We have chip makers asking for a way to keep wafers dry while they wait in storage. I'd like us to do a purge nest: a plate that drops onto an existing shelf or overhead buffer, takes a closed 300 mm wafer pod (FOUP) from the vehicle, and feeds nitrogen into the two rubber inlet grommets at the rear of its base. Figure on 2,000 a year, in batches. It's a middle-priced product. It goes into a cleanroom at room temperature, so no oil, no plasticiser in the gas and nothing that sheds.

The shelf has three SEMI E57 pins, 12 mm across and 15 mm tall: two at 115 mm either side and 80 mm forward of the wafer axis, one 120 mm behind it. The pod must sit on the same pattern, straight above. Full pods weigh 9 kg. Empty ones weigh 4 kg, with only about 12 N on the rear pin. The grommets are 82.5 mm either side and 135.5 mm behind the axis, 6.35 to 14.5 mm inside and about 23 mm outside. They can be 2 mm off sideways and 1 mm above or below the pod's base datum. Supplies are 2 bar nitrogen in 6 mm tube, and 24 V with CAN on a five-pin M12 connector.

Give each pod 3 to 4 litres a minute, and hold the seal up to 8 kPa back pressure. The gas should flow only with a pod present and stop if power fails. I want leaks and blockages reported, a state lamp, and a link to our infrared test pod, whose window is 27.5 mm behind the axis. Stay inside 280 x 280 mm, 55 mm above the shelf including pins, 1.2 kg and 3 W. The nest mustn't come up with the pod, but must lift off for service. People will lean on the connectors, so allow 100 N there.

---

**What the pod and the shelf decide**

Both pin patterns, the grommet positions and the supplies are fixed. What remains open is how the pod's weight reaches the shelf, how two metal faces find two badly placed rubber rings, and how everything else fits underneath.

The heaviest case is a full pod, 9 kg or about 90 N. The delicate case is an empty one: its rear pin carries only 12 N, and the nozzles push up just behind that pin. Too much sealing force unseats the pod; too little leaks at 8 kPa.

**Weight straight down, not through the plate**

The plate could rest on supports of its own, away from the pins, but it would then bend under every pod. I put each pin directly over a foot, and each foot over a shelf pin. The 3 mm plate is clamped between them. Even with the whole 90 N on one pin, the ring under its 12 mm shoulder, outside the 8 mm hole, sees 90 / 63 mm² = 1.4 MPa from it, on top of the screw's clamping.

The plate is 6061 aluminium with four arms, about 0.31 kg. Steel of the same thickness would add 0.6 kg to a nest of about 1.0 kg and break the limit. A full aluminium rectangle would add 0.2 kg and use up the margin. A 2 mm plate is too thin for flush M4 heads, whose countersinks are 2.1 mm deep.

The pins are 304 stainless with the SEMI head: 12 mm across, with tip and shoulder radii of 15 mm. Their 8.03 mm spigots press into both plate and foot, so neither turns when the M4 screw is tightened from inside the foot.

**Gripping the shelf's pins without moving the pod**

A set screw in each 303 stainless foot grips the shelf's pin, so the nest stays when the pod leaves. In a central socket, that screw would push the nest sideways by the clearance. I bore the 12.5 mm socket 0.25 mm off centre toward the screw. The far wall then lies on the shelf's pin and the two axes line up.

The front screws face forward. Facing the rear one backward would leave no play at all, because the offsets would oppose each other. Facing it forward puts the valve block in the key's way. At 60 degrees to the front ones, the two 0.25 mm clearance circles overlap by 0.25 mm, about 0.12 mm either way for pin scatter.

**Nozzles that follow the grommet**

A rigid nozzle set to reach the highest grommet would hold a pod with the lowest one 2 mm off its pins. A plunger in a close guide solves height, but it rubs and cannot tilt. I let the nozzle float on a spring instead.

At rest the spring pulls an acetal cone up into a 110 degree seat, which centres the nozzle; a flange on the cone levels it. Under a nominal pod the nozzle sinks 1.8 mm. The cone is then clear by 1.8 x tan 55° = 2.6 mm, and the 9 mm neck has 2.5 mm of room all round in its 14 mm hole. Total stroke is 4 mm.

The sealing face is a flat 316L disc, 23 mm across. The widest grommet, 2 mm off, reaches 9.25 mm from the disc's centre. The flat runs to 10.7 mm, leaving 1.45 mm of seal.

The spring has two active coils of 0.8 mm stainless wire, 20.2 mm mean diameter, so its rate is 70,000 x 0.8⁴ / (8 x 20.2³ x 2) = 0.217 N/mm. Compressed from 23.5 mm free to 9.5 mm, it gives 3.0 N at rest and 3.4 N under a nominal pod. So soft a spring adds only 0.9 N over the full stroke. Wire of 0.7 mm would give 1.9 N on a high grommet and let go at 7.2 kPa with that grommet 2 mm off centre.

**A 28 mm space for gas and electronics**

The pod's base datum lies only 2.7 mm over the plate, and the optics must look up at the middle of the pod, so the control board and the gas parts hang underneath. The feet are 28 mm high because the nozzle elbows come within 0.8 mm of the shelf at full stroke; at 27 mm they would touch.

Gas passes a 0.4 mm orifice, a normally closed valve and a filter, then divides to both nozzles. At 3 bar absolute the orifice is choked: 4.2 litres a minute ideal, times 0.8 for its edge, gives 3.4. One orifice per nozzle would share the gas more surely, but needs a second metered line. I accept one, and a pressure tap behind the filter shows a leak as low pressure and a blockage beyond it as high.

A switch could detect the pod, but it is a moving contact in the top face. An optical range sensor looks up through a window instead. A smoked PET pane, 0.6 mm thick, closes this window, the infrared link's and the lamp's hole.

The connectors sit in a folded 304 bracket of 4 mm sheet, under the front edge and behind the tips of the arms. In 2.5 mm sheet, 100 N on the bus plug could put 320 MPa through a tab's screw hole. The screws thread into the tabs themselves, as nuts clear of so thick a fold would crowd the gas elbow behind them.

**Making 2,000 a year**

Batches of this size don't repay moulds or dies. The plate is laser cut, then its pin and screw holes are machined in one set-up, which holds the pin pattern; it asks for one thickness and round corners. Pins, feet, nozzles, frames and cones are turned from bar, so their forms are round and open to the tool. The bracket is laser cut, with relief slots beside its tabs, then folded, drilled and tapped. The valve block is milled with straight drillings. The pane is laser cut, the springs are coiled with closed ends, and the board is etched and reflowed.

Valve, filter, fittings, orifice, M12 plug, tube, standoffs and fasteners are bought. The tube has an ETFE liner, so the gas meets its soft polyurethane jacket only at the cut ends.

**Order of assembly**

1. Press the pins into the plate and the feet onto the pins; fit the pin and set screws.
2. Build each nozzle with spring, frame, cone, retaining ring and elbow; screw both modules under the plate.
3. Glue on the pane, then hang the board.
4. Fit the connector bracket and plug in the bus lead.
5. Fit standoffs and the gas train, then the valve lead.
6. Push in the remaining tubes; test for leaks, flow and sensing.

**Check against the brief**

- Footprint 280 x 280 mm: met, 252 x 254.5 mm over plate and feet.
- Height 55 mm: met, 46 mm to the pin tips.
- Mass 1.2 kg: met, about 1.04 kg.
- Full pod of 9 kg: met, it adds 1.4 MPa at the clamped plate. Even an A2-70 M4 screw tightened to its yield, 4 kN, would press only 63 MPa there, and 6061-T6 yields near 240 MPa.
- Pod straight above the shelf's pins: to be tested. On nominal pins the axes line up; the sockets leave about 0.12 mm of play for scatter, and a shelf pin out of place can shift the nest by as much.
- Grommet height ±1 mm: met, the nozzle sinks 0.8 to 2.8 mm of its 4.
- Grommet 2 mm off sideways: to be tested, with 1.45 mm of flat to spare. On a high grommet the cone has barely left its seat, so the nozzle floats only about 1.1 mm.
- Empty pod stays seated: met. With low grommets the springs take 2 x 3.65 N x 215.5 / 200 = 7.9 N of the rear pin's 12 N.
- Seal at 8 kPa: to be tested. On the widest, highest grommet, 3.22 N less 0.22 N of nozzle weight over 165 mm² gives 18.2 kPa when centred. An off-centre grommet loads the seal unevenly and will let go earlier; hose pull also counts, and is not in these sums. At 2 mm off, tipping on the bore's rim, that is 18.2 x 5.25 / 7.25 = 13.2 kPa.
- Flow 3 to 4 litres a minute: to be tested, 3.4 calculated at 2 bar. A nozzle that doesn't seal takes most of it.
- Off without power: met by the normally closed valve, rated for 7 bar against the supply's 2. Gas only with a pod: to be tested, as it rests on the range sensor's reading.
- Leak and blockage reports and test pod link: to be tested.
- State lamp: not met. The lamp lies under a seated pod, so it is easy to read only on an empty nest. A light guide must bring it to the bracket's front, which the pod also overhangs, so the view from the aisle must be checked.
- 3 W: to be tested; the estimate is 2 W, half of it the valve.
- 100 N on a connector: met. At the gas inlet's tip, 32 mm ahead of the screw holes, the nearer tab takes 80 N. Through its hole, 7 mm of width is left, so it sees 80 x 32 / (7 x 4² / 6) = 137 MPa. Annealed 304 yields near 205 MPa.
- Stays down, lifts off for service: three set screws, grip to be tested. The rear one needs a long key.
- Cleanliness: to be tested, for shed particles and for oil and plasticiser in the gas. The parts list doesn't yet name the rubber of the fittings' seals or call for grease-free fittings and valve; it must do both. Spent nitrogen leaves the pod into the room. From many nests it can displace the air that people breathe. I make an oxygen monitor in the store a condition of installation, stated in the manual: below 19.5% oxygen it must sound an alarm and cut their nitrogen supply. The ventilation still has to be worked out for their number.
- Middle price: not costed. Made and bought parts must be priced in batch quantities before release.

The lamp's light guide is not in the model that follows. I would not release the nest without it, nor let it run in a store without the oxygen monitor and enough ventilation.

design.py (build123d, millimetres) builds the pieces and their assembly, and ends with product, the parts list, where each made piece names the folder of its shop programs. Its other words: bodies: what moves as one, the first standing still; joins: how the copies of a body hold; joints: a tree, each at 0 in the pose drawn; after: joints that move first; stops: copies that meet at the end of a range; springs: their two ends; order: each copy with the way it comes from, and how far; show: about six seconds of the product at work; slings: cloth or cord fast to two bodies; in_place: wound, tied or threaded where it sits; carries: the load of its use; yearly: how many are made in a year; spec: the ratings, loads, sizes and flows of such a product; harnesses: wires and cables with their ends, holds and runs, cut to length; tolerances: datums, sizes and fits that matter, by piece. Part 1 of 2:

FILE: design.py
"""Purge nest: seats a 300 mm wafer pod (FOUP) on three pins and feeds it nitrogen through two floating nozzles."""

import math

from build123d import *

# The origin lies on the wafers' axis, on the shelf; the pod's door faces -y.

# Heights
FOOT_H, PLATE_T = 28, 3
TOP = FOOT_H + PLATE_T
LOW, HIGH = 8, 17  # levels of the tees and of the inlet
ELBOW_Z = 10  # with no pod on the nozzle; its elbow stays 0.8 over the shelf at full stroke

# Kinematic pins: SEMI E57, primary set
PINS = [(-115, -80), (115, -80), (0, 120)]
PIN_D, PIN_H, PIN_R, PIN_BLEND = 12, 13, 15, 2
DATUM, GROOVE_APEX = 2, 14.5  # the pins' datum over the plate, and the 90 degree grooves of a FOUP base over its own datum
POD_Z = TOP + DATUM + PIN_R * math.sqrt(2) - PIN_D / 2 - GROOVE_APEX  # datum of a pod that rests on the pins' shoulders
PIN_HOLE, SPIGOT_D, SPIGOT_L = 8, 8.03, 5.5  # pressed into plate and foot, so that neither pin nor foot turns with the screw
PIN_THREAD = [(4, 9), (3.3, 11.5)]  # steps of a hole as (diameter, depth)

# Feet
FOOT_D, FOOT_EDGE, SET_SCREW_Z, SET_SCREW_SINK = 20, 1, 5, 5
SOCKET_D, SOCKET_L = 12.5, 15.5  # takes the shelf's own SEMI E57 pin and the scatter of both patterns
SOCKET_OFF = (SOCKET_D - PIN_D) / 2  # toward the set screw: the far wall lies on the shelf's pin, so that clamping moves no foot
REAR_TURN = -60  # the rear set screw faces front left, past the valve block: opposite the front ones, its socket would leave the pins no play
HEAD_ROOM_D, HEAD_SEAT, FOOT_BORE, RECESS_L = 8, 20.5, 4.5, 3

# Plate
ARM_X, ARM_FRONT, ARM_BACK, ARM_TIP = 126, -89, -31.5, 24
FRONT_Y, BACK_Y = -56.5, 133.5
LOBE_R, WAIST_R, CORNER_R, NOTCH_R = 29, 50, 10, 5
NOZZLE_X, NOZZLE_Y, NOZZLE_HOLE = 82.5, 135.5, 32.5
NOZZLES = [(-NOZZLE_X, NOZZLE_Y), (NOZZLE_X, NOZZLE_Y)]
SENSOR_WINDOW, LINK_WINDOW = (16.5, 10), (10, 7)
SENSOR_AT, LINK_AT, LAMP_AT, LAMP_HOLE = (0, 0), (0, 27.5), (0, -32), 3.2
M3_CLEAR, M3_SINK, M4_CLEAR, M4_SINK = 3.4, 6.8, 4.8, 9
EDGE = 0.3  # break of machined edges

# Floating nozzle, from its face down
FACE_Z, STROKE = TOP + 4.5, 4  # with no pod on it; the face seals on grommets from 1.5 over to 2 under a seated pod's datum
SEATED = round(FACE_Z - POD_Z, 1)
DISC_D, DISC_T, DISC_R, BORE_D, MOUTH_D = 23, 1.5, 0.8, 3.1, 5
KEY_AF, KEY_L = 3, 4.5  # hexagon socket in the bore: a key holds the nozzle while its elbow is tightened
GUIDE_D, GUIDE_L, HUB_D, NECK_D, STEM_D = 18.6, 1.5, 15.5, 9, 8
GROOVE_D, GROOVE_W, RING_T = 7.6, 0.9, 0.8  # for a DIN 471 circlip 8 x 0.8
M5_PORT = [(5, 5.5), (4.2, 7.5)]  # for M5 push-in fittings
SPRING_D, SPRING_WIRE = 21, 0.8
SPRING_COILS, SPRING_FREE = 2, 23.5  # 3 N at rest, 3.4 N under a pod: it seals to 13 kPa on a grommet 2 mm off, and the pair lifts two thirds of an empty pod's load on the rear pin

# Nozzle frame and centring cone, from the plate's underside down
FRAME_D, FRAME_T, FRAME_CIRCLE = 57, 4, 45
FRAME_HOLE, BOSS_D, FRAME_H, POCKET_L, POCKET_MOUTH, POCKET_FLOOR = 4.5, 27, 6, 3.5, 25, 22.5
SEAT_D, SEAT_LAND, SEAT_ANGLE = 14, 0.5, 110  # leaves the neck 2.5 mm of float all round
FLANGE_D, FLANGE_T, CONE_PLAY, CONE_BORE = 24, 1.5, 0.1, 8.1  # the cone centres the nozzle, then its flange lands on the frame and levels it
SEAT_L = FRAME_H - POCKET_L - SEAT_LAND
CONE_D = SEAT_D + 2 * SEAT_L * math.tan(math.radians(SEAT_ANGLE / 2))
FLOOR_Z = FOOT_H - POCKET_L
CONE_Z = FLOOR_Z - SEAT_LAND
SPRING_L = FACE_Z - DISC_T - FLOOR_Z
HUB_END = FACE_Z - FLOOR_Z - STROKE  # the hub lands on the pocket's floor before the spring is solid
GROOVE_AT = FACE_Z - CONE_Z + SEAT_L + FLANGE_T
NECK_END = FACE_Z - CONE_Z - 0.1

# Push-in fittings and tube
TUBE_D, FITTING_D, COLLAR_D, COLLAR_L, BAND_L = 4, 10.4, 10, 2, 2.5
TUBE_BORE, TUBE_IN, BEND_R, SLEEVE_D, SLEEVE_L = 2.5, 13, 14, 6, 3
ELBOW_H, ELBOW_REACH, ELBOW_NECK, ELBOW_AIM = 9, 21, 8.4, 52
STUD_HEX, STUD_HEX_H, STUD_L = 8, 3, 3.5
TEE_REACH, REDUCER_REACH = 19, 30
FILTER_D, FILTER_CAN, FILTER_REACH = 14, 32, 34
NOZZLE_L = FACE_Z - ELBOW_Z - ELBOW_H

# Posts under the plate: a black spacer whose stud is screwed into the plate, and a screw through an ear or clip
POST_D, POST_BORE, POST_OFF = 7, 3.2, 7.5
EAR_DROP = 5
CLIP_H, CLIP_W, LONG_THREAD, SHORT_THREAD = 8, 6, 8, 4.5
POST_X, POST_Y, ARM_POST_X, ARM_POST_Y = 29, -46, 99, -13
TEE_POSTS = [(-POST_X, POST_Y), (POST_X, POST_Y)]  # the left tee divides the gas, the right one taps its pressure behind the filter
LEFT_POST, RIGHT_POST = (-ARM_POST_X, ARM_POST_Y), (ARM_POST_X, ARM_POST_Y)
HOSE_POST, FEED_POST = (52.5, -14), (36.5, 61)
FILTER_AT, FILTER_EAR = (-POST_X, 23.5), (8, 21)
FILTER_POSTS = [(FILTER_AT[0] + s * FILTER_EAR[0], FILTER_AT[1] + s * FILTER_EAR[1]) for s in (-1, 1)]
TEE_Y = POST_Y + POST_OFF
FEED_CLIP_TURN, HOSE_CLIP_TURN, LANE_Y = 30, 12, 40

# Connector bracket
BRACKET_X, BRACKET_W, BRACKET_H, BRACKET_R = 26, 97, 24.5, 2
BRACKET_T = BRACKET_BEND = 4  # 100 N on a connector's tip puts 137 MPa through a tab's screw hole
TAB_W, TAB_HOLE_Y, TAB_THREAD = 10, 10.5, 3  # the M3 thread lies clear of the fold
RELIEF_W, RELIEF_L, WEB_GAP, PORT_X = 2.5, 10, 0.6, 26
TAB_L, PORT_PLAY = 18, 0.15
TAB_X, BEND_OUT = (BRACKET_W - TAB_W) / 2, BRACKET_BEND + BRACKET_T

# Bus plug (M12 x 1, A coded, IEC 61076-2-101) and bulkhead for 6 mm tube, from the bracket's face
PLUG_HEX, PLUG_HEX_L, PLUG_STEP_D, PLUG_STEP_L, PLUG_D, PLUG_L = 19, 3.5, 15, 7, 12, 19.5
PLUG_CORE, PLUG_MOUTH, PLUG_DEEP, PLUG_PIN_R, PLUG_PIN_BACK = 11, 8.4, 9, 2.5, 1.5
INLET_HEX, INLET_HEX_L, INLET_D, INLET_L, INLET_TUBE, INLET_COLLAR = 17, 7, 14, 19.5, 6, 12.5
TAIL_D, TAIL_L, NUT_HEX, NUT_T, REDUCER_Y = 14, 11.5, 17, 2.5, -37  # both have an M14 x 1 tail
PLUG_FLAT = 6.3  # from the axis; it keeps the plug from turning in the bracket

# Valve block and valve
BLOCK_AT, BLOCK_PITCH = (3, 93), (32, 16.5)
BLOCK_LEFT, BLOCK_RIGHT, BLOCK_W, BLOCK_H, BLOCK_R = -23, 32, 26, 26, 1
BLOCK_THREAD = [(3, 6.5), (2.5, 8.5)]
VALVE_X, PASSAGE_D = 6, 2.5
JET_SEAT, JET_THREAD, JET_BORE = 8, (3, 12.5), 0.4  # 3.4 standard litres a minute at 2 bar; another jet sets another flow
VALVE_PORT, SEAL_SEAT, SEAL_CORD = 2, (5, 0.75), 1  # the O-ring lies on the seat's wall, squeezed 25%, and fills 80% of it
VALVE_SCREW_X, VALVE_THREAD = 7.7, [(2, 6), (1.6, 7.5)]
VALVE_W, VALVE_H, VALVE_BASE, COIL_W, VALVE_L = 20, 15, 7.5, 11, 28
VALVE_SEAT, PLUNGER_D, PLUNGER_L, LIFT = 4.5, 5, 12, 1
VALVE_Z = (LOW + HIGH) / 2

# Control board under its infrared-pass pane; only its four screws show
BOARD_AT, BOARD_PITCH = (10, 12.5), (42, 53)
BOARD_RIM, BOARD_FRONT, BOARD_T, BOARD_R, BOARD_HOLE = 5, -36, 1.6, 2, 3.2
SPACER_D, BOARD_GAP, PANE_HOLE = 6, 2, 6.4  # the spacers pass through the pane and bear on the plate
PANE_T = 0.6  # leaves 0.4 of air over the range sensor, inside the 0.5 that it allows without a gasket
GAUGE_AT, GAUGE_W, GAUGE_H, BARB_D, BARB_L, BARB_Z = (-4, 15), 12, 7.5, 3, 6, 5
GAUGE_LEADS, GAUGE_ROWS, GAUGE_PITCH = 18.2, 16.76, 2.54
BUS_SOCKET, VALVE_SOCKET = (13, -29), (16, 37.5)  # JST PH, 5 and 2 poles
BOARD_Z = FOOT_H - BOARD_GAP
PARTS_Z = BOARD_Z - BOARD_T

# Leads: each is tied to an anchor under a pillar, which is also the nut of a board screw, and loops from there to its socket
PILLAR_AF, PILLAR_L = 5.5, 12
ANCHOR_W, ANCHOR_T, ANCHOR_REACH, ANCHOR_BAR, ANCHOR_R = 8, 2, 8, 2, 1.5
TIE_SLOT = (2, 3.5)  # for a 2.5 mm cable tie
BUS_LEAD_D, VALVE_LEAD_D, COIL_PITCH = 2.7, 2, 3
BUS_RUNS, VALVE_RUNS = (31, 50), (21, 45)  # free lengths before and behind the tie; the loop lets the plug out with the tie left on
BUS_LOOP, VALVE_LOOP = [(1, -5), (11, -5), (BUS_SOCKET[0], -24)], [(1, 27), (13, 27), (VALVE_SOCKET[0], 32)]  # both are laid level, clear of the shelf
ANCHOR_Z = PARTS_Z - PILLAR_L - ANCHOR_T
LEAD_Z = ANCHOR_Z + ANCHOR_T / 2

UP, DOWN = (Align.CENTER, Align.CENTER, Align.MIN), (Align.CENTER, Align.CENTER, Align.MAX)
DRILL_POINT = 140


def grid(centre, pitch):
    return [(centre[0] + i * pitch[0] / 2, centre[1] + j * pitch[1] / 2) for i, j in ((-1, -1), (1, -1), (1, 1), (-1, 1))]


def toward(start, length, angle):
    return (start[0] + length * math.cos(math.radians(angle)), start[1] + length * math.sin(math.radians(angle)))


FRAME_HOLES = [toward((0, 0), FRAME_CIRCLE / 2, angle) for angle in (30, 150, 270)]
FRAME_SCREWS = [(x + dx, y + dy) for x, y in NOZZLES for dx, dy in FRAME_HOLES]
BLOCK_SCREWS, BOARD_SCREWS = grid(BLOCK_AT, BLOCK_PITCH), grid(BOARD_AT, BOARD_PITCH)
PILLARS, BOARD_NUTS = BOARD_SCREWS[::3], BOARD_SCREWS[1:3]  # the board's left and right screws
BRACKET_SCREWS = [(BRACKET_X + s * TAB_X, FRONT_Y + TAB_HOLE_Y) for s in (-1, 1)]
M3_SCREWS = BLOCK_SCREWS + BOARD_SCREWS + BRACKET_SCREWS
LONG_POSTS, SHORT_POSTS = [*TEE_POSTS, LEFT_POST, HOSE_POST, *FILTER_POSTS], [RIGHT_POST, FEED_POST]
POSTS = LONG_POSTS + SHORT_POSTS  # all M3, the two short ones too


def drilled(*steps):
    """Cuts a stepped hole with a drill's point down from each current place."""
    for d, depth in steps:
        Cylinder(d / 2, depth, align=DOWN, mode=Mode.SUBTRACT)
    with Locations((0, 0, -depth)):
        Cone(0, d / 2, d / 2 / math.tan(math.radians(DRILL_POINT / 2)), align=DOWN, mode=Mode.SUBTRACT)


def hexagon(across_flats, height, mode=Mode.ADD):
    """A hexagon that stands on z = 0, or hangs under it if the height is negative."""
    with BuildPart() as prism:
        with BuildSketch():
            RegularPolygon(across_flats / 2, 6, major_radius=False)
        extrude(amount=height)
    add(prism.part, mode=mode)


def near(sketch, *points):
    return [sketch.vertices().sort_by_distance((*p, 0))[0] for p in points]


# Made pieces


def plate_outline():
    lobe = (NOZZLE_X, NOZZLE_Y)
    outer, inner = toward(lobe, LOBE_R, -45), toward(lobe, LOBE_R, 135)
    waist_x = (ARM_X + ARM_BACK + outer[0] - outer[1]) / 2  # where the two 45 degree flanks meet
    waist = (waist_x, ARM_X + ARM_BACK - waist_x)
    arm = [(ARM_X - ARM_TIP, ARM_FRONT), (ARM_X, ARM_FRONT), (ARM_X, ARM_BACK)]
    notch, back = (arm[0][0] + ARM_FRONT - FRONT_Y, FRONT_Y), (inner[0] - inner[1] + BACK_Y, BACK_Y)
    with BuildSketch() as outline:
        with BuildLine():
            Polyline(inner, back, (0, BACK_Y), (0, FRONT_Y), notch, *arm, waist, outer)
            ThreePointArc(outer, toward(lobe, LOBE_R, 45), inner)
        make_face()
        fillet(near(outline, *arm, back), CORNER_R)
        fillet(near(outline, notch), NOTCH_R)
        fillet(near(outline, waist), WAIST_R)
        mirror(about=Plane.YZ)
        with Locations(*NOZZLES):
            Circle(NOZZLE_HOLE / 2, mode=Mode.SUBTRACT)
        with Locations(SENSOR_AT):
            SlotOverall(*SENSOR_WINDOW, rotation=90, mode=Mode.SUBTRACT)
        with Locations(LINK_AT):
            SlotOverall(*LINK_WINDOW, mode=Mode.SUBTRACT)
    return outline.sketch


def make_plate():
    with BuildPart() as plate:
        extrude(plate_outline(), amount=PLATE_T, dir=(0, 0, 1))
        with Locations((0, 0, PLATE_T)):
            for places, d in ((PINS, PIN_HOLE), ([LAMP_AT], LAMP_HOLE), (POSTS, 3)):
                with Locations(*places):
                    Hole(d / 2)
            for places, d, sink in ((FRAME_SCREWS, M4_CLEAR, M4_SINK), (M3_SCREWS, M3_CLEAR, M3_SINK)):
                with Locations(*places):
                    CounterSinkHole(d / 2, sink / 2, counter_sink_angle=90)
    return plate.part


def pin_profile():
    """SEMI E57 head: a tip of R15 about the axis and a shoulder of R15 about the far side, blended by R2."""
    r, height = PIN_D / 2, DATUM + PIN_H
    with BuildSketch() as profile:
        Rectangle(r, height + 1, align=Align.MIN)
        for centre in ((0, height - PIN_R), (-r, DATUM)):
            with Locations(centre):
                Circle(PIN_R, mode=Mode.INTERSECT)
        fillet([v for v in profile.vertices() if v.X > 0.1 and v.Y > DATUM], PIN_BLEND)
        Rectangle(SPIGOT_D / 2, SPIGOT_L, align=(Align.MIN, Align.MAX))
        chamfer(near(profile, (SPIGOT_D / 2, -SPIGOT_L)), EDGE)
    return profile.sketch


def make_pin():
    with BuildPart() as pin:
        revolve(Plane.XZ * pin_profile())
        with Locations(Location((0, 0, -SPIGOT_L), (180, 0, 0))):
            drilled(*PIN_THREAD)
    return pin.part


def make_foot():
    with BuildPart() as foot:
        Cylinder(FOOT_D / 2, FOOT_H, align=UP)
        chamfer(foot.edges().filter_by(GeomType.CIRCLE), FOOT_EDGE)
        with Locations((0, -SOCKET_OFF)):
            Cylinder(SOCKET_D / 2, SOCKET_L, align=UP, mode=Mode.SUBTRACT)
        for d, depth in ((HEAD_ROOM_D, HEAD_SEAT), (FOOT_BORE, FOOT_H)):
            Cylinder(d / 2, depth, align=UP, mode=Mode.SUBTRACT)
        with Locations((0, 0, FOOT_H)):
            Hole(PIN_HOLE / 2, RECESS_L)  # centres the foot on the pin's spigot
        with Locations(Location((0, -FOOT_D / 2, SET_SCREW_Z), (90, 0, 0))):
            CounterSinkHole(2, SET_SCREW_SINK / 2, FOOT_D / 2, counter_sink_angle=90)  # M4
    return foot.part


def make_nozzle():
    with BuildPart() as nozzle:
        Cylinder(DISC_D / 2, DISC_T, align=DOWN)
        fillet(nozzle.faces().sort_by(Axis.Z)[-1].edges(), DISC_R)
        for d, end in ((GUIDE_D, DISC_T + GUIDE_L), (HUB_D, HUB_END), (NECK_D, NECK_END), (STEM_D, NOZZLE_L)):
            Cylinder(d / 2, end, align=DOWN)
        with BuildSketch(Plane.XY.offset(-GROOVE_AT)):
            Circle(STEM_D / 2)
            Circle(GROOVE_D / 2, mode=Mode.SUBTRACT)
        extrude(amount=-GROOVE_W, mode=Mode.SUBTRACT)
        CounterSinkHole(BORE_D / 2, MOUTH_D / 2, counter_sink_angle=90)
        hexagon(KEY_AF, -KEY_L, Mode.SUBTRACT)
        with Locations(Location((0, 0, -NOZZLE_L), (180, 0, 0))):
            drilled(*M5_PORT)
    return nozzle.part


def make_spring():
    with BuildPart() as spring:
        Cylinder(SPRING_D / 2, SPRING_L, align=UP)
        Hole(SPRING_D / 2 - SPRING_WIRE)
    return spring.part


def make_frame():
    with BuildPart() as frame:
        Cylinder(FRAME_D / 2, FRAME_T, align=DOWN)
        chamfer(frame.edges().filter_by(GeomType.CIRCLE), EDGE)
        Cylinder(BOSS_D / 2, FRAME_H, align=DOWN)
        Cone(POCKET_FLOOR / 2, POCKET_MOUTH / 2, POCKET_L, align=DOWN, mode=Mode.SUBTRACT)  # the spring may lean in it
        Hole(SEAT_D / 2)
        with Locations((0, 0, -FRAME_H)):
            Cone(CONE_D / 2, SEAT_D / 2, SEAT_L, align=UP, mode=Mode.SUBTRACT)
        with Locations(*FRAME_HOLES):
            Hole(FRAME_HOLE / 2)
    return frame.part


def make_cone():
    with BuildPart() as cone:
        Cone((CONE_D - CONE_PLAY) / 2, (SEAT_D - CONE_PLAY) / 2, SEAT_L, align=DOWN)
        with Locations((0, 0, -SEAT_L)):
            Cylinder(FLANGE_D / 2, FLANGE_T, align=DOWN)
        Hole(CONE_BORE / 2)
    return cone.part


def bracket_face():
    web_x = BRACKET_W / 2 - TAB_W - RELIEF_W
    with BuildSketch() as face:
        with Locations((0, -BEND_OUT)):
            Rectangle(BRACKET_W, BRACKET_H - BEND_OUT, align=(Align.CENTER, Align.MAX))
        fillet(face.vertices().group_by(Axis.Y)[0], BRACKET_R)
        with Locations((0, -WEB_GAP)):
            RectangleRounded(2 * web_x, RELIEF_L, BRACKET_R, align=(Align.CENTER, Align.MAX))
        with GridLocations(2 * web_x + RELIEF_W, 0, 2, 1):
            SlotOverall(2 * RELIEF_L, RELIEF_W, rotation=90, mode=Mode.SUBTRACT)
        with Locations((-PORT_X, HIGH - FOOT_H), (PORT_X, HIGH - FOOT_H)):
            Circle(TAIL_D / 2 + PORT_PLAY, mode=Mode.SUBTRACT)
        with Locations((-PORT_X + PLUG_FLAT + PORT_PLAY, HIGH - FOOT_H)):
            Rectangle(TAIL_D / 2, TAIL_D, align=(Align.MIN, Align.CENTER))
    return face.sketch


def make_bracket():
    """The origin lies where the plate's underside meets the bracket's face."""
    with BuildPart() as bracket:
        extrude(Plane.XZ * bracket_face(), amount=BRACKET_T, dir=(0, 1, 0))
        with BuildSketch(Plane.YZ.offset(-TAB_X), Plane.YZ.offset(TAB_X)):
            with Locations((BEND_OUT, -BEND_OUT)):
                Circle(BEND_OUT)
                Circle(BRACKET_BEND, mode=Mode.SUBTRACT)
                Rectangle(BEND_OUT, BEND_OUT, align=(Align.MAX, Align.MIN), mode=Mode.INTERSECT)
            with Locations((BEND_OUT, 0)):
                Rectangle(TAB_L - BEND_OUT, BRACKET_T, align=(Align.MIN, Align.MAX))
        extrude(amount=TAB_W / 2, both=True)
        fillet(bracket.edges().filter_by(Axis.Z).group_by(Axis.Y)[-1], BRACKET_R)
        with Locations((-TAB_X, TAB_HOLE_Y), (TAB_X, TAB_HOLE_Y)):
            Hole(TAB_THREAD / 2, BRACKET_T)
    return bracket.part


def make_block():
    """Gas runs from the right end through the jet and the valve to the left end."""
    front, inlet_z, outlet_z = -BLOCK_W / 2, HIGH - FOOT_H, LOW - FOOT_H
    on_front = lambda x, z: Location((x, front, z), (90, 0, 0))
    with BuildPart() as block:
        with Locations((BLOCK_LEFT, 0)):
            Box(BLOCK_RIGHT - BLOCK_LEFT, BLOCK_W, BLOCK_H, align=(Align.MIN, Align.CENTER, Align.MAX))
        fillet(block.edges().filter_by(Axis.Z), BLOCK_R)
        with Locations(*grid((0, 0), BLOCK_PITCH)):
            drilled(*BLOCK_THREAD)
        with Locations(Location((BLOCK_RIGHT, 0, inlet_z), (0, 90, 0))):
            drilled(M5_PORT[0], (M5_PORT[1][0], JET_SEAT), JET_THREAD, (PASSAGE_D, BLOCK_RIGHT - VALVE_X + 1))
        with Locations(Location((BLOCK_LEFT, 0, outlet_z), (0, -90, 0))):
            drilled(*M5_PORT)
            drilled((PASSAGE_D, VALVE_X - BLOCK_LEFT + 1))
        with Locations(on_front(VALVE_X, inlet_z), on_front(VALVE_X, outlet_z)):
            drilled(SEAL_SEAT, (VALVE_PORT, BLOCK_W / 2))
        with Locations(*[on_front(VALVE_X + s * VALVE_SCREW_X, VALVE_Z - FOOT_H) for s in (-1, 1)]):
            drilled(*VALVE_THREAD)
    return block.part


def board_outline(side, hole):
    back = BOARD_AT[1] + BOARD_PITCH[1] / 2 + BOARD_RIM
    with BuildSketch() as outline:
        with Locations((side * BOARD_AT[0], back)):
            RectangleRounded(BOARD_PITCH[0] + 2 * BOARD_RIM, back - BOARD_FRONT, BOARD_R, align=(Align.CENTER, Align.MAX))
        with Locations(*[(side * x, y) for x, y in BOARD_SCREWS]):
            Circle(hole / 2, mode=Mode.SUBTRACT)
    return outline.sketch


def make_pane():
    """Bonded under the plate, it seals both windows and the lamp's hole."""
    with BuildPart() as pane:
        extrude(board_outline(1, PANE_HOLE), amount=PANE_T)
    return pane.part


def make_board():
    """It hangs with its parts down, so that its x runs against the nest's; the optics look up from its back."""
    with BuildPart() as board:
        extrude(board_outline(-1, BOARD_HOLE), amount=BOARD_T)
    return board.part


# Bought pieces


def make_sunk_screw(d, length, key):
    """ISO 10642"""
    with BuildPart() as screw:
        Cone(d / 2, 1.12 * d, 0.62 * d, align=DOWN)
        Cylinder(d / 2, length, align=DOWN)
        hexagon(key, -0.4 * d, Mode.SUBTRACT)
    return screw.part


def make_screw(d, length, head_d, head_h, key, crown):
    """ISO 4762 with a small crown, ISO 7380 with a large one"""
    with BuildPart() as screw:
        Cylinder(head_d / 2, head_h, align=UP)
        fillet(screw.faces().sort_by(Axis.Z)[-1].edges(), crown)
        Cylinder(d / 2, length, align=DOWN)
        with Locations((0, 0, head_h)):
            hexagon(key, -0.6 * head_h, Mode.SUBTRACT)
    return screw.part


def make_set_screw(d=4, length=4, key=2):
    with BuildPart() as screw:
        Cylinder(d / 2, length, align=DOWN)
        chamfer(screw.edges().filter_by(GeomType.CIRCLE), 0.4)
        hexagon(key, -1.5, Mode.SUBTRACT)
    return screw.part


def make_nut(d, across_flats, height):
    with BuildPart() as nut:
        hexagon(across_flats, height)
        Hole(d / 2)
    return nut.part


def make_lock_nut(d=3, across_flats=5.5, height=4):
    """ISO 10511"""
    with BuildPart() as nut:
        hexagon(across_flats, 0.6 * height)
        Cylinder(0.47 * across_flats, height, align=UP)
        Hole(d / 2)
    return nut.part


def make_sleeve(d, bore, length):
    with BuildPart() as sleeve:
        Cylinder(d / 2, length, align=UP)
        Hole(bore / 2)
    return sleeve.part


def make_post(length, thread_l, d=3):
    """It hangs under z = 0 by a stud that ends flush with the plate's top."""
    with BuildPart() as post:
        Cylinder(POST_D / 2, length, align=DOWN)
        Cylinder(d / 2, PLATE_T, align=UP)
        with Locations((0, 0, -length)):
            Cylinder(d / 2, thread_l, align=UP, mode=Mode.SUBTRACT)
    return post.part


def make_circlip(width=1.5, lug=3.2, lug_w=2.4, gap=1.8, eye=1.2):
    """DIN 471"""
    r, lug_x = GROOVE_D / 2, (gap + lug_w) / 2
    with BuildPart() as ring:
        with BuildSketch():
            with Locations((0, 0.2 * width)):
                Circle(r + 0.8 * width)
            Rectangle(gap + 2 * lug_w, r + lug, align=(Align.CENTER, Align.MAX))
            Circle(r + lug, mode=Mode.INTERSECT)
            Circle(r, mode=Mode.SUBTRACT)
            Rectangle(gap, r + lug, align=(Align.CENTER, Align.MAX), mode=Mode.SUBTRACT)
            with Locations(*[(s * lug_x, -math.sqrt((r + lug - eye) ** 2 - lug_x ** 2)) for s in (-1, 1)]):
                Circle(eye / 2, mode=Mode.SUBTRACT)
        extrude(amount=RING_T)
    return ring.part


def make_seal():
    with BuildPart() as seal:
        Torus((SEAL_SEAT[0] - SEAL_CORD) / 2, SEAL_CORD / 2)
    return seal.part


def mouth(reach, angle=0, z=0):
    """The place of a push-in port's mouth, with z pointing out."""
    return Pos(0, 0, z) * Rot(0, 0, angle) * Pos(reach, 0, 0) * Rot(0, 90, 0)


def port_body(reach, band=0):
    with Locations((0, 0, -COLLAR_L - band)):
        Cylinder(FITTING_D / 2, reach - COLLAR_L - band, align=DOWN)


def port_bore(reach):
    for d, depth in ((SLEEVE_D, COLLAR_L + SLEEVE_L), (TUBE_D, TUBE_IN), (TUBE_BORE, reach + TUBE_BORE / 2)):
        Cylinder(d / 2, depth, align=DOWN, mode=Mode.SUBTRACT)


def make_collar(d=COLLAR_D, tube=TUBE_D):
    with BuildPart() as collar:
        Cylinder(d / 2, COLLAR_L, align=DOWN)
        chamfer(collar.faces().sort_by(Axis.Z)[-1].edges(), EDGE)
        Cylinder((tube + SLEEVE_D - TUBE_D) / 2, COLLAR_L + SLEEVE_L, align=DOWN)
        Hole(tube / 2 - 0.04)
    return collar.part


def make_stud():
    with BuildPart() as stud:
        hexagon(STUD_HEX, STUD_HEX_H)
        Cylinder(M5_PORT[0][0] / 2, STUD_L, align=DOWN)
        Hole(TUBE_BORE / 2)
    return stud.part


ELBOW_MOUTH = mouth(ELBOW_REACH, z=ELBOW_H)
TEE_MOUTHS = [mouth(TEE_REACH, angle) for angle in (180, 0, 90)]
INLET_MOUTHS = [Location((0, 0, INLET_L + COLLAR_L)), Location((0, 0, -TAIL_L - COLLAR_L), (180, 0, 0))]
FILTER_MOUTHS = [mouth(FILTER_REACH, angle) for angle in (-90, 90)]


def make_elbow():
    with BuildPart() as elbow:
        with Locations((0, 0, STUD_HEX_H)):
            Cylinder(ELBOW_NECK / 2, ELBOW_H - STUD_HEX_H + ELBOW_NECK / 2, align=UP)
        fillet(elbow.faces().sort_by(Axis.Z)[-1].edges(), 3)
        with Locations(ELBOW_MOUTH):
            Cylinder(ELBOW_NECK / 2 - 0.2, ELBOW_REACH, align=DOWN)
            Cylinder(COLLAR_D, COLLAR_L, align=DOWN, mode=Mode.SUBTRACT)
            port_body(ELBOW_REACH - ELBOW_NECK / 2 - EDGE)
            port_bore(ELBOW_REACH)
        Cylinder(TUBE_BORE / 2 - 0.1, ELBOW_H, align=UP, mode=Mode.SUBTRACT)
    return elbow.part


def make_tee():
    with BuildPart() as tee:
        Box(POST_D, 2 * POST_OFF, FITTING_D - 1)
        with Locations((0, -POST_OFF)):
            Cylinder(POST_D / 2 + 0.2, 2 * EAR_DROP)
            Hole(POST_BORE / 2)
        with Locations(*TEE_MOUTHS):
            port_body(TEE_REACH - POST_D / 2, BAND_L)
            port_bore(TEE_REACH)
    return tee.part


def make_filter():
    with BuildPart() as can:
        Cylinder(FILTER_D / 2, FILTER_CAN, rotation=(90, 0, 0))
        fillet(can.edges().filter_by(GeomType.CIRCLE), 1)
        with Locations(*[(s * FILTER_EAR[0], s * FILTER_EAR[1], EAR_DROP) for s in (-1, 1)]):
            Box(POST_D + 1, POST_D, CLIP_H, align=DOWN)
            Hole(POST_BORE / 2)
        with Locations(*FILTER_MOUTHS):
            port_body(FILTER_REACH)
            port_bore(FILTER_REACH)
    return can.part


def make_clip():
    """The post stands at the origin, the tube runs along y."""
    with BuildPart() as clip:
        with BuildSketch(Plane.XZ):
            with Locations((-POST_D / 2, 0)):
                RectangleRounded(POST_OFF + POST_D + 0.5, CLIP_H, 0.5, align=(Align.MIN, Align.MAX))
            with Locations((POST_OFF, -EAR_DROP)):
                Circle(TUBE_D / 2 - 0.04, mode=Mode.SUBTRACT)
                Rectangle(0.8 * TUBE_D, TUBE_D, align=(Align.CENTER, Align.MAX), mode=Mode.SUBTRACT)
        extrude(amount=CLIP_W / 2, both=True)
        Hole(POST_BORE / 2)
    return clip.part


def make_anchor():
    """The screw stands at the origin; the lead runs along y past the bar at its end, and the tie goes round both."""
    with BuildPart() as anchor:
        with BuildSketch() as outline:
            Circle(ANCHOR_W / 2)
            Rectangle(ANCHOR_REACH, ANCHOR_W, align=(Align.MIN, Align.CENTER))
            fillet(outline.vertices().group_by(Axis.X)[-1], ANCHOR_R)
        extrude(amount=ANCHOR_T)
        fillet(anchor.edges().filter_by(Plane.XY), EDGE)
        Hole(POST_BORE / 2)
        with Locations((ANCHOR_REACH - ANCHOR_BAR, 0)):
            Box(*TIE_SLOT, ANCHOR_T, align=(Align.MAX, Align.CENTER, Align.MIN), mode=Mode.SUBTRACT)
    return anchor.part


def make_inlet():
    with BuildPart() as inlet:
        Cylinder(INLET_D / 2, INLET_L, align=UP)
        chamfer(inlet.faces().sort_by(Axis.Z)[-1].edges(), 0.6)
        hexagon(INLET_HEX, INLET_HEX_L)
        Cylinder(TAIL_D / 2, TAIL_L, align=DOWN)
        Hole(INLET_TUBE / 2)
        with Locations(*INLET_MOUTHS):
            Cylinder((INLET_TUBE + SLEEVE_D - TUBE_D) / 2, COLLAR_L + SLEEVE_L, align=DOWN, mode=Mode.SUBTRACT)
    return inlet.part


def make_reducer():
    """Plug-in elbow: its stem points to -y, its port to +x."""
    stem = REDUCER_Y - FRONT_Y - TAIL_L + TUBE_IN
    with BuildPart() as reducer:
        Cylinder(ELBOW_NECK / 2, FITTING_D, rotation=(90, 0, 0))
        fillet(reducer.edges().filter_by(GeomType.CIRCLE), 1)
        Cylinder(INLET_TUBE / 2, stem, rotation=(90, 0, 0), align=UP)
        Cylinder(ELBOW_NECK / 2 - 0.2, FITTING_D, rotation=(0, 90, 0), align=UP)
        with Locations(mouth(REDUCER_REACH)):
            port_body(REDUCER_REACH - ELBOW_NECK / 2 - EDGE)
            port_bore(REDUCER_REACH)
        Cylinder(TUBE_BORE / 2 - 0.1, stem, rotation=(90, 0, 0), align=UP, mode=Mode.SUBTRACT)
    return reducer.part


def make_plug_shell():
    with BuildPart() as shell:
        Cylinder(PLUG_STEP_D / 2, PLUG_STEP_L, align=UP)
        chamfer(shell.faces().sort_by(Axis.Z)[-1].edges(), 0.6)
        hexagon(PLUG_HEX, PLUG_HEX_L)
        Cylinder(PLUG_D / 2, PLUG_L - 1, align=UP)
        Cylinder(TAIL_D / 2, TAIL_L, align=DOWN)
        with Locations((PLUG_FLAT, 0)):
            Box(TAIL_D, TAIL_D, TAIL_L, align=(Align.MIN, Align.CENTER, Align.MAX), mode=Mode.SUBTRACT)
        Hole(PLUG_CORE / 2)
    return shell.part


PLUG_PINS = [*[toward((0, 0), PLUG_PIN_R, angle) for angle in (270, 0, 90, 180)], (0, 0)]  # pins 1 to 5; the key lies between 1 and 2


def make_plug_insert():
    with BuildPart() as insert:
        with Locations((0, 0, PLUG_L)):
            Cylinder(PLUG_CORE / 2, PLUG_L + TAIL_L, align=DOWN)
            Cylinder(PLUG_MOUTH / 2, PLUG_DEEP, align=DOWN, mode=Mode.SUBTRACT)
            with Locations(toward((0, 0), PLUG_MOUTH / 2, -45)):
                Cylinder(0.8, PLUG_DEEP, align=DOWN)  # key of the A coding
        with Locations(*PLUG_PINS):
            Hole(0.5)
    return insert.part


def make_plug_pins():
    with BuildPart() as pins:
        with Locations(*[(x, y, PLUG_L - PLUG_PIN_BACK) for x, y in PLUG_PINS]):
            Cylinder(0.5, PLUG_L + TAIL_L, align=DOWN)
    return pins.part


def make_jet(head_d=4, head_h=2, length=3.5):
    with BuildPart() as jet:
        Cylinder(head_d / 2, head_h, align=UP)
        Cylinder(JET_THREAD[0] / 2, length, align=DOWN)
        Hole(JET_BORE / 2)
        with Locations((0, 0, head_h)):
            hexagon(1.5, -head_h, Mode.SUBTRACT)
        with Locations((0, 0, -0.5)):
            Cylinder(0.75, length, align=DOWN, mode=Mode.SUBTRACT)
    return jet.part


def make_valve(way=1.6):
    """Its face lies on z = 0; gas enters at +y, passes the seat on the axis and leaves at -y."""
    port_y = (HIGH - LOW) / 2
    with BuildPart() as valve:
        Box(COIL_W, VALVE_H, VALVE_L, align=UP)
        Box(VALVE_W, VALVE_H, VALVE_BASE, align=UP)
        fillet(valve.edges().filter_by(Axis.Z), 0.4)
        with GridLocations(2 * VALVE_SCREW_X, 0, 2, 1):
            Hole(1.1)
        with Locations((0, 0, VALVE_SEAT)):
            Cylinder(port_y + way / 2 + 0.2, 2, align=UP, mode=Mode.SUBTRACT)
            Cylinder(PLUNGER_D / 2 + 0.05, PLUNGER_L + LIFT, align=UP, mode=Mode.SUBTRACT)
            Cylinder(way / 2, VALVE_SEAT / 2, align=DOWN, mode=Mode.SUBTRACT)
        for y, depth in ((port_y, VALVE_SEAT), (-port_y, VALVE_SEAT / 2)):
            with Locations((0, y)):
                Cylinder(way / 2, depth, align=UP, mode=Mode.SUBTRACT)
        with Locations((0, -port_y / 2, VALVE_SEAT / 2)):
            Box(way + 0.2, port_y + way + 0.2, way, mode=Mode.SUBTRACT)
    return valve.part


def make_plunger():
    with BuildPart() as plunger:
        Cylinder(PLUNGER_D / 2, PLUNGER_L, align=UP)
    return plunger.part


def make_gauge():
    with BuildPart() as gauge:
        Box(GAUGE_W, GAUGE_W, GAUGE_H, align=UP)
        with GridLocations(0, GAUGE_PITCH, 1, 4):
            Box(GAUGE_LEADS, 1, 0.3, align=UP)
        with Locations(Location((0, GAUGE_W / 2, BARB_Z), (-90, 0, 0))):
            Cylinder(BARB_D / 2, BARB_L, align=UP)
            Cylinder(0.6, BARB_L, align=UP, mode=Mode.SUBTRACT)
    return gauge.part


def make_tube(points, radii=BEND_R):
    with BuildPart() as tube:
        with BuildLine() as path:
            FilletPolyline(*points, radius=radii) if len(points) > 2 else Line(*points)
        with BuildSketch(Plane(origin=points[0], z_dir=Vector(points[1]) - Vector(points[0]))):
            Circle(TUBE_D / 2)
            Circle(TUBE_BORE / 2, mode=Mode.SUBTRACT)
        sweep(path=path.wire())
    return tube.part


def make_nozzle_hose(side, corners, radii, lane):
    """From its tee round its corners into a lane along y, and in a long free sweep to the nozzle."""
    aim = math.radians(ELBOW_AIM)
    sweep_y = NOZZLE_Y - (NOZZLE_X - lane) * math.tan(aim)
    end = toward((side * NOZZLE_X, NOZZLE_Y), ELBOW_REACH - TUBE_IN, -90 - side * (90 - ELBOW_AIM))
    clipped = [(x, y, LOW) for x, y in [(side * (POST_X + TEE_REACH - TUBE_IN), TEE_Y), *corners, (side * lane, LANE_Y)]]
    return make_tube([*clipped, (side * lane, sweep_y, ELBOW_Z), (*end, ELBOW_Z)], [*radii, 40, 80])


def make_left_hose(lane=48):
    clip_x = LEFT_POST[0] + POST_OFF
    corners = [(-60, TEE_Y), (clip_x, -24.5), (clip_x, -3)]  # loop under the arm
    return make_nozzle_hose(-1, corners, [40, BEND_R, BEND_R], lane)


def make_right_hose():
    clip_x, clip_y = toward(HOSE_POST, POST_OFF, HOSE_CLIP_TURN)
    corner_x, lane = (clip_x - (y - clip_y) * math.tan(math.radians(HOSE_CLIP_TURN)) for y in (TEE_Y, LANE_Y))
    return make_nozzle_hose(1, [(corner_x, TEE_Y)], [BEND_R], lane)


def make_feed_tube():
    lane, clip = FEED_POST[0] + POST_OFF, toward(RIGHT_POST, -POST_OFF, FEED_CLIP_TURN)
    lead_in = (clip[1] - REDUCER_Y) / math.cos(math.radians(FEED_CLIP_TURN))
    points = [(BRACKET_X + PORT_X + REDUCER_REACH - TUBE_IN, REDUCER_Y), toward(clip, -lead_in, 90 + FEED_CLIP_TURN),
              toward(clip, 12, 90 + FEED_CLIP_TURN), (lane, 32), (lane, BLOCK_AT[1] - ELBOW_REACH + TUBE_IN)]
    return make_tube([(x, y, HIGH) for x, y in points], [12, 30, 30])


def make_tap_tube():
    start, end, barb_z = TEE_Y + TEE_REACH, GAUGE_AT[0] + GAUGE_W / 2 + 1, PARTS_Z - BARB_Z
    return make_tube([(POST_X, start - TUBE_IN, LOW), (POST_X, start + 4, LOW), (POST_X, GAUGE_AT[1], barb_z), (end, GAUGE_AT[1], barb_z)])


def make_cross_tube():
    return make_tube([(side * (POST_X - TEE_REACH + TUBE_IN), TEE_Y, LOW) for side in (-1, 1)])


def make_link(y0, y1):
    return make_tube([(-POST_X, y0 - TUBE_IN, LOW), (-POST_X, y1 + TUBE_IN, LOW)])


# Places
FLIP = Rot(180, 0, 0)
FEET = [Pos(x, y) * Rot(0, 0, turn) for (x, y), turn in zip(PINS, (0, 0, REAR_TURN))]
BLOCK = Pos(*BLOCK_AT, FOOT_H)
BLOCK_FRONT = Pos(BLOCK_AT[0], BLOCK_AT[1] - BLOCK_W / 2, 0)
VALVE = BLOCK_FRONT * Pos(VALVE_X, 0, VALVE_Z) * Rot(90, 0, 0)
BLOCK_IN = Location(Plane((BLOCK_AT[0] + BLOCK_RIGHT, BLOCK_AT[1], HIGH), x_dir=(0, -1, 0), z_dir=(1, 0, 0)))
BLOCK_OUT = Location(Plane((BLOCK_AT[0] + BLOCK_LEFT, BLOCK_AT[1], LOW), x_dir=(0, -1, 0), z_dir=(-1, 0, 0)))
ELBOWS = [Pos(x, y, ELBOW_Z + ELBOW_H) * Rot(0, 0, aim) * FLIP for (x, y), aim in zip(NOZZLES, (-ELBOW_AIM, ELBOW_AIM - 180))] + [BLOCK_IN, BLOCK_OUT]
PLUG, INLET = (Pos(BRACKET_X + s * PORT_X, FRONT_Y, HIGH) * Rot(90, 0, 0) for s in (-1, 1))
REDUCER, FILTER = Pos(BRACKET_X + PORT_X, REDUCER_Y, HIGH), Pos(*FILTER_AT, LOW)
TEES = [Pos(x, TEE_Y, LOW) for x, _ in TEE_POSTS]
LOW_EAR, HIGH_EAR = LOW + EAR_DROP, HIGH + EAR_DROP
CLIPS = [(LEFT_POST, LOW_EAR, 0), (HOSE_POST, LOW_EAR, HOSE_CLIP_TURN), (RIGHT_POST, HIGH_EAR, 180 + FEED_CLIP_TURN), (FEED_POST, HIGH_EAR, 0)]

if __name__ == "__main__":
    def copies(piece, points, z, turn=Rot()):
        return [Pos(x, y, z) * turn * piece for x, y in points]

    collar, stud, elbow, clip, seal = make_collar(), make_stud(), make_elbow(), make_clip(), make_seal()
    foot, set_screw, lock_nut, panel_nut = make_foot(), make_set_screw(), make_lock_nut(), make_nut(TAIL_D, NUT_HEX, NUT_T)
    tee, band, sunk_screw = make_tee(), make_sleeve(FITTING_D, SLEEVE_D, BAND_L), make_sunk_screw(3, 12, 2)
    valve_screw, post_screw = make_screw(2, 12, 3.8, 2, 1.5, 0.2), make_screw(3, 12, 5.7, 1.65, 2, 1.4)
    assembly = Compound(children=[
        Pos(0, 0, FOOT_H) * make_plate(),  # Plate-1
        *copies(make_pin(), PINS, TOP),  # Pin
        *[place * foot for place in FEET],  # Foot
        *copies(make_screw(4, 12, 7, 4, 3, 0.4), PINS, HEAD_SEAT, FLIP),  # Pin screw
        *[place * Pos(0, -FOOT_D / 2, SET_SCREW_Z) * Rot(90, 0, 0) * set_screw for place in FEET],  # Set screw
        *copies(make_nozzle(), NOZZLES, FACE_Z),  # Nozzle
        *copies(make_spring(), NOZZLES, FLOOR_Z),  # Spring
        *copies(make_frame(), NOZZLES, FOOT_H),  # Nozzle frame
        *copies(make_cone(), NOZZLES, CONE_Z),  # Centring cone
        *copies(make_circlip(), NOZZLES, FACE_Z - GROOVE_AT - RING_T),  # Circlip
        *copies(make_sunk_screw(4, 12, 2.5), FRAME_SCREWS, TOP),  # Frame screw
        *copies(make_nut(4, 7, 3.2), FRAME_SCREWS, FOOT_H - FRAME_T, FLIP),  # Frame nut
        *[place * stud for place in ELBOWS],  # Elbow stud
        *[place * elbow for place in ELBOWS],  # Elbow
        *[place * ELBOW_MOUTH * collar for place in ELBOWS],  # Elbow collar
        Pos(BRACKET_X, FRONT_Y, FOOT_H) * make_bracket(),  # Bracket-1
        *copies(make_sunk_screw(3, 8, 2), BRACKET_SCREWS, TOP),  # Bracket screw
        PLUG * make_plug_shell(),  # Bus plug-1
        PLUG * make_plug_insert(),  # Bus plug insert-1
        PLUG * make_plug_pins(),  # Bus plug pins-1
        PLUG * Pos(0, 0, -BRACKET_T) * FLIP * panel_nut,  # Bus plug nut-1
        INLET * make_inlet(),  # Gas inlet-1
        *[INLET * place * make_collar(INLET_COLLAR, INLET_TUBE) for place in INLET_MOUTHS],  # Gas inlet collar
        INLET * Pos(0, 0, -BRACKET_T) * FLIP * panel_nut,  # Gas inlet nut-1
        REDUCER * make_reducer(),  # Reducer-1
        REDUCER * mouth(REDUCER_REACH) * collar,  # Reducer collar-1
        BLOCK * make_block(),  # Valve block-1
        *copies(make_sunk_screw(3, 8, 2), BLOCK_SCREWS, TOP),  # Block screw
        BLOCK_IN * Pos(0, 0, -JET_SEAT) * make_jet(),  # Jet-1
        VALVE * make_valve(),  # Valve-1
        VALVE * Pos(0, 0, VALVE_SEAT) * make_plunger(),  # Valve plunger-1
        *[VALVE * Pos(0, z - VALVE_Z, -SEAL_SEAT[1] / 2) * seal for z in (HIGH, LOW)],  # Valve seal
        *[VALVE * Pos(s * VALVE_SCREW_X, 0, VALVE_BASE) * valve_screw for s in (-1, 1)],  # Valve screw
        FILTER * make_filter(),  # Filter-1
        *[FILTER * place * collar for place in FILTER_MOUTHS],  # Filter collar
        *[place * tee for place in TEES],  # Tee
        *[place * port * Pos(0, 0, -COLLAR_L - BAND_L) * band for place in TEES for port in TEE_MOUTHS],  # Tee band
        *[place * port * collar for place in TEES for port in TEE_MOUTHS],  # Tee collar
        *[Pos(*post, z) * Rot(0, 0, turn) * clip for post, z, turn in CLIPS],  # Tube clip
        *copies(make_post(FOOT_H - LOW_EAR, LONG_THREAD), LONG_POSTS, FOOT_H),  # Long spacer
        *copies(make_post(FOOT_H - HIGH_EAR, SHORT_THREAD), SHORT_POSTS, FOOT_H),  # Short spacer
        *copies(make_screw(3, 16, 5.7, 1.65, 2, 1.4), TEE_POSTS, LOW - EAR_DROP, FLIP),  # Tee screw
        *[Pos(*post, (HIGH_EAR if post in SHORT_POSTS else LOW_EAR) - CLIP_H) * FLIP * post_screw for post in POSTS if post not in TEE_POSTS],  # Post screw
        Pos(0, 0, FOOT_H - PANE_T) * make_pane(),  # Pane-1
        *copies(make_sleeve(SPACER_D, POST_BORE, BOARD_GAP), BOARD_SCREWS, BOARD_Z),  # Board spacer
        Pos(0, 0, BOARD_Z) * Rot(0, 180, 0) * make_board(),  # Board-1
        Pos(*GAUGE_AT, PARTS_Z) * Rot(0, 180, 90) * make_gauge(),  # Pressure sensor-1
        *copies(sunk_screw, BOARD_SCREWS, TOP),  # Board screw
        *copies(lock_nut, BOARD_NUTS, PARTS_Z, FLIP),  # Board nut
        *copies(make_nut(3, PILLAR_AF, PILLAR_L), PILLARS, PARTS_Z, FLIP),  # Pillar
        *copies(make_anchor(), PILLARS, ANCHOR_Z),  # Tie anchor
        *copies(make_screw(3, 6, 5.7, 1.65, 2, 1.4), PILLARS, ANCHOR_Z, FLIP),  # Anchor screw
        make_feed_tube(),  # Feed tube-1
        make_link(FILTER_AT[1] + FILTER_REACH, BLOCK_AT[1] - ELBOW_REACH),  # Filter tube-1
        make_link(TEE_Y + TEE_REACH, FILTER_AT[1] - FILTER_REACH),  # Tee tube-1
        make_cross_tube(),  # Cross tube-1
        make_left_hose(),  # Left hose-1
        make_right_hose(),  # Right hose-1
        make_tap_tube(),  # Tap tube-1
    ])


def each(name, *numbers):
    return [f"{name}-{n}" for n in numbers]


def made(folder, material, finish):
    return {"folder": folder, "material": material, "finish": finish}


def unit(name, material, finish, grams, *threads, **more):
    threads = [{"male": male, "d": d, "pitch": pitch, "from": [0, 0, a], "to": [0, 0, b]} for male, d, pitch, a, b in threads]
    return {"bought": name, "material": material, "finish": finish, "grams": grams, **({"threads": threads} if threads else {}), **more}


def standard(name):
    return {"bought": name, "material": "stainless steel 304", "finish": "stainless steel"}


def locked(name):
    return standard(f"{name} with locking patch")


def standoff(length, thread_l, grams):
    name = f"male-female round standoff M3 x {length} + {PLATE_T}, outside {POST_D}, aluminium, with locking patch"
    return unit(name, "aluminium", "black anodised", grams, (True, 3, 0.5, 0, PLATE_T), (False, 3, 0.5, -length, thread_l - length))


def put(way, *names, travel=40):
    return {"put": list(names), "from": way, "travel": travel}


def nozzle_group(n):
    # the spring is held down while pliers spread the circlip over the stem
    steps = [put(BELOW, f"{name}-{n}") for name in ("Spring", "Nozzle frame", "Centring cone", "Circlip")]
    return {"group": f"nozzle {n}", "steps": [{"put": [f"Nozzle-{n}"]}, *steps, put(BELOW, *elbow_parts(n))]}


def elbow_parts(n):
    return [f"{name}-{n}" for name in ("Elbow stud", "Elbow", "Elbow collar")]


def point(place, *at):
    return [round(v, 2) for v in (place * Pos(*at)).position]


def tie(n, lead_d, along):
    return {"tie": f"Tie anchor-{n}", "at": point(Pos(*PILLARS[n - 1]), ANCHOR_REACH + lead_d / 2, 0, LEAD_Z), "along": along}


def wires(start, end, rows):
    return [[net, f"{start}.{pin}", f"{end}.{pin}", f"{WIRE} {colour}", amps] for pin, (net, colour, amps) in enumerate(rows, 1)]


ABOVE, BELOW, FRONT, BEHIND = [0, 0, 1], [0, 0, -1], [0, -1, 0], [0, 1, 0]
WHITE, GREEN, ANODISED, STEEL = "#e4e6e6 plastic", "#62a82c plastic", "anodised aluminium", "polished stainless steel"
M5_STUD = (True, 5, 0.8, 0, -STUD_L)
ELBOW_UNIT = "compact push-in elbow M5, 4 mm tube, swivelling, with gasket, 10 bar"
TEE_UNIT = "push-in union tee with screw ear, 4 mm tube, 10 bar"
FILTER_UNIT = "in-line gas filter, PTFE membrane 0.01 micron, 4 mm push-in ports, 10 bar"
REDUCER_UNIT = "plug-in reducing elbow, 6 mm stem to 4 mm tube, 10 bar"
INLET_UNIT = "push-in bulkhead union M14x1, 6 mm tube, 10 bar"
PLUG_UNIT = "panel plug M12 A, 5 pins, male, front mount M14x1 with flat, with AWG 24 PTFE leads, 60 V 4 A"
VALVE_UNIT = "miniature solenoid valve 2/2, normally closed, flange mount, FKM seat, 1.6 mm, 7 bar, 24 V 1 W, with AWG 24 PTFE leads"
TUBE_UNIT = "soft two-layer tube 4 x 2.5, ETFE liner in white polyurethane, cut to length"
PANEL_NUT = unit("thin panel nut M14x1, hexagon 17, 2.5 thick, brass", "brass", "nickel", 2.3, (False, TAIL_D, 1, 0, NUT_T))
TUBES = {"Feed tube": 1.5, "Filter tube": 0.4, "Tee tube": 0.3, "Cross tube": 0.4, "Left hose": 2.2, "Right hose": 1.9, "Tap tube": 0.7}  # grams
SIDES = {1: "left", 2: "right"}
HAND = 100  # newtons
WIRE = "AWG24 PTFE"  # fits the PH crimp, and gives off no plasticiser near the wafers
# net, colour and amps from pin 1 on; the bus plug is pinned to CiA 303-1
BUS_WIRES = [("SHIELD", "grey", 0), ("VIN", "red", 0.2), ("GND", "black", 0.2), ("CANH", "white", 0.07), ("CANL", "blue", 0.07)]
VALVE_WIRES = [("+24V", "red", 0.042), ("VALVE", "black", 0.042)]
PLUG_TAILS = {str(n): point(PLUG, x, y, -TAIL_L - PLUG_PIN_BACK) for n, (x, y) in enumerate(PLUG_PINS, 1)}

product = {
    "name": "FOUP purge nest",
    "yearly": 2000,
    "pieces": {
        "Plate": made("plate", "aluminium 6061-T6", ANODISED),
        "Pin": made("pin", "stainless steel 304", STEEL),
        "Foot": made("foot", "stainless steel 303", STEEL),
        "Nozzle": made("nozzle", "stainless steel 316L", STEEL),
        "Spring": made("spring", "stainless steel 304", "stainless steel"),
        "Nozzle frame": made("frame", "stainless steel 303", STEEL),
        "Centring cone": made("cone", "acetal (POM)", WHITE),
        "Bracket": made("bracket", "stainless steel 304", "stainless steel"),
        "Valve block": made("block", "aluminium 6061-T6", ANODISED),
        "Pane": made("pane", "PET", "dark grey plastic"),  # a smoked grade that passes infrared
        "Board": made("board", "FR4", "green"),
        "Pin screw": locked("ISO4762 M4x12"),
        "Set screw": locked("ISO4026 M4x4"),
        "Frame screw": locked("ISO10642 M4x12"),
        "Frame nut": standard("ISO4032 M4"),
        "Block screw": locked("ISO10642 M3x8"),
        "Bracket screw": locked("ISO10642 M3x8"),
        "Board screw": standard("ISO10642 M3x12"),
        "Board nut": standard("ISO10511 M3"),
        "Valve screw": locked("ISO4762 M2x12"),
        "Tee screw": locked("ISO7380 M3x16"),
        "Post screw": locked("ISO7380 M3x12"),
        "Anchor screw": locked("ISO7380 M3x6"),
        "Valve seal": {"bought": "ORING 3x1", "material": "rubber FKM"},
        "Circlip": unit("shaft circlip DIN 471 8 x 0.8, groove 7.6 x 0.9", "stainless spring steel 301", "stainless steel", 0.2, flexible=True),
        "Long spacer": standoff(FOOT_H - LOW_EAR, LONG_THREAD, 1.5),
        "Short spacer": standoff(FOOT_H - HIGH_EAR, SHORT_THREAD, 0.6),
        "Board spacer": unit("aluminium round spacer M3 x 2, plain, outside 6", "aluminium", "plain aluminium", 0.11),
        "Pillar": unit(f"hexagon standoff M3 x {PILLAR_L}, female-female, {PILLAR_AF} across flats, brass, with locking patch", "brass", "nickel", 2.1,
                       *[(False, 3, 0.5, end, PILLAR_L / 2) for end in (0, PILLAR_L)]),
        "Tie anchor": unit("flat screw-mount cable tie anchor, M3 eye, for 2.5 mm ties, nylon", "pa66", WHITE, 0.2),
        "Tube clip": unit("screw-mount snap clip for 4 mm tube, nylon", "pa6", WHITE, 0.4),
        "Elbow stud": unit(ELBOW_UNIT, "brass", "nickel", 1.6, M5_STUD),
        "Elbow": unit(ELBOW_UNIT, "pbt", WHITE, 2),
        "Elbow collar": unit(ELBOW_UNIT, "pom", GREEN, 0.2),
        "Tee": unit(TEE_UNIT, "pbt", WHITE, 4.5),
        "Tee band": unit(TEE_UNIT, "stainless steel 304", STEEL, 0.5),
        "Tee collar": unit(TEE_UNIT, "pom", GREEN, 0.2),
        "Filter": unit(FILTER_UNIT, "pbt", WHITE, 12),
        "Filter collar": unit(FILTER_UNIT, "pom", GREEN, 0.2),
        "Reducer": unit(REDUCER_UNIT, "pbt", WHITE, 3.5),
        "Reducer collar": unit(REDUCER_UNIT, "pom", GREEN, 0.2),
        "Gas inlet": unit(INLET_UNIT, "brass", "nickel", 28, (True, TAIL_D, 1, 0, -TAIL_L)),
        "Gas inlet collar": unit(INLET_UNIT, "pom", "white plastic", 0.3),
        "Gas inlet nut": PANEL_NUT,
        "Bus plug": unit(PLUG_UNIT, "brass", "nickel", 16, (True, TAIL_D, 1, 0, -TAIL_L), (True, PLUG_D, 1, PLUG_L - 1, PLUG_STEP_L)),
        "Bus plug insert": unit(PLUG_UNIT, "pa66", "black plastic", 2.5),
        "Bus plug pins": unit(PLUG_UNIT, "brass", "gold", 1),
        "Bus plug nut": PANEL_NUT,
        "Jet": unit("orifice screw M3, bore 0.4", "stainless steel 316", "stainless steel", 0.3, (True, 3, 0.5, 0, -3.5)),
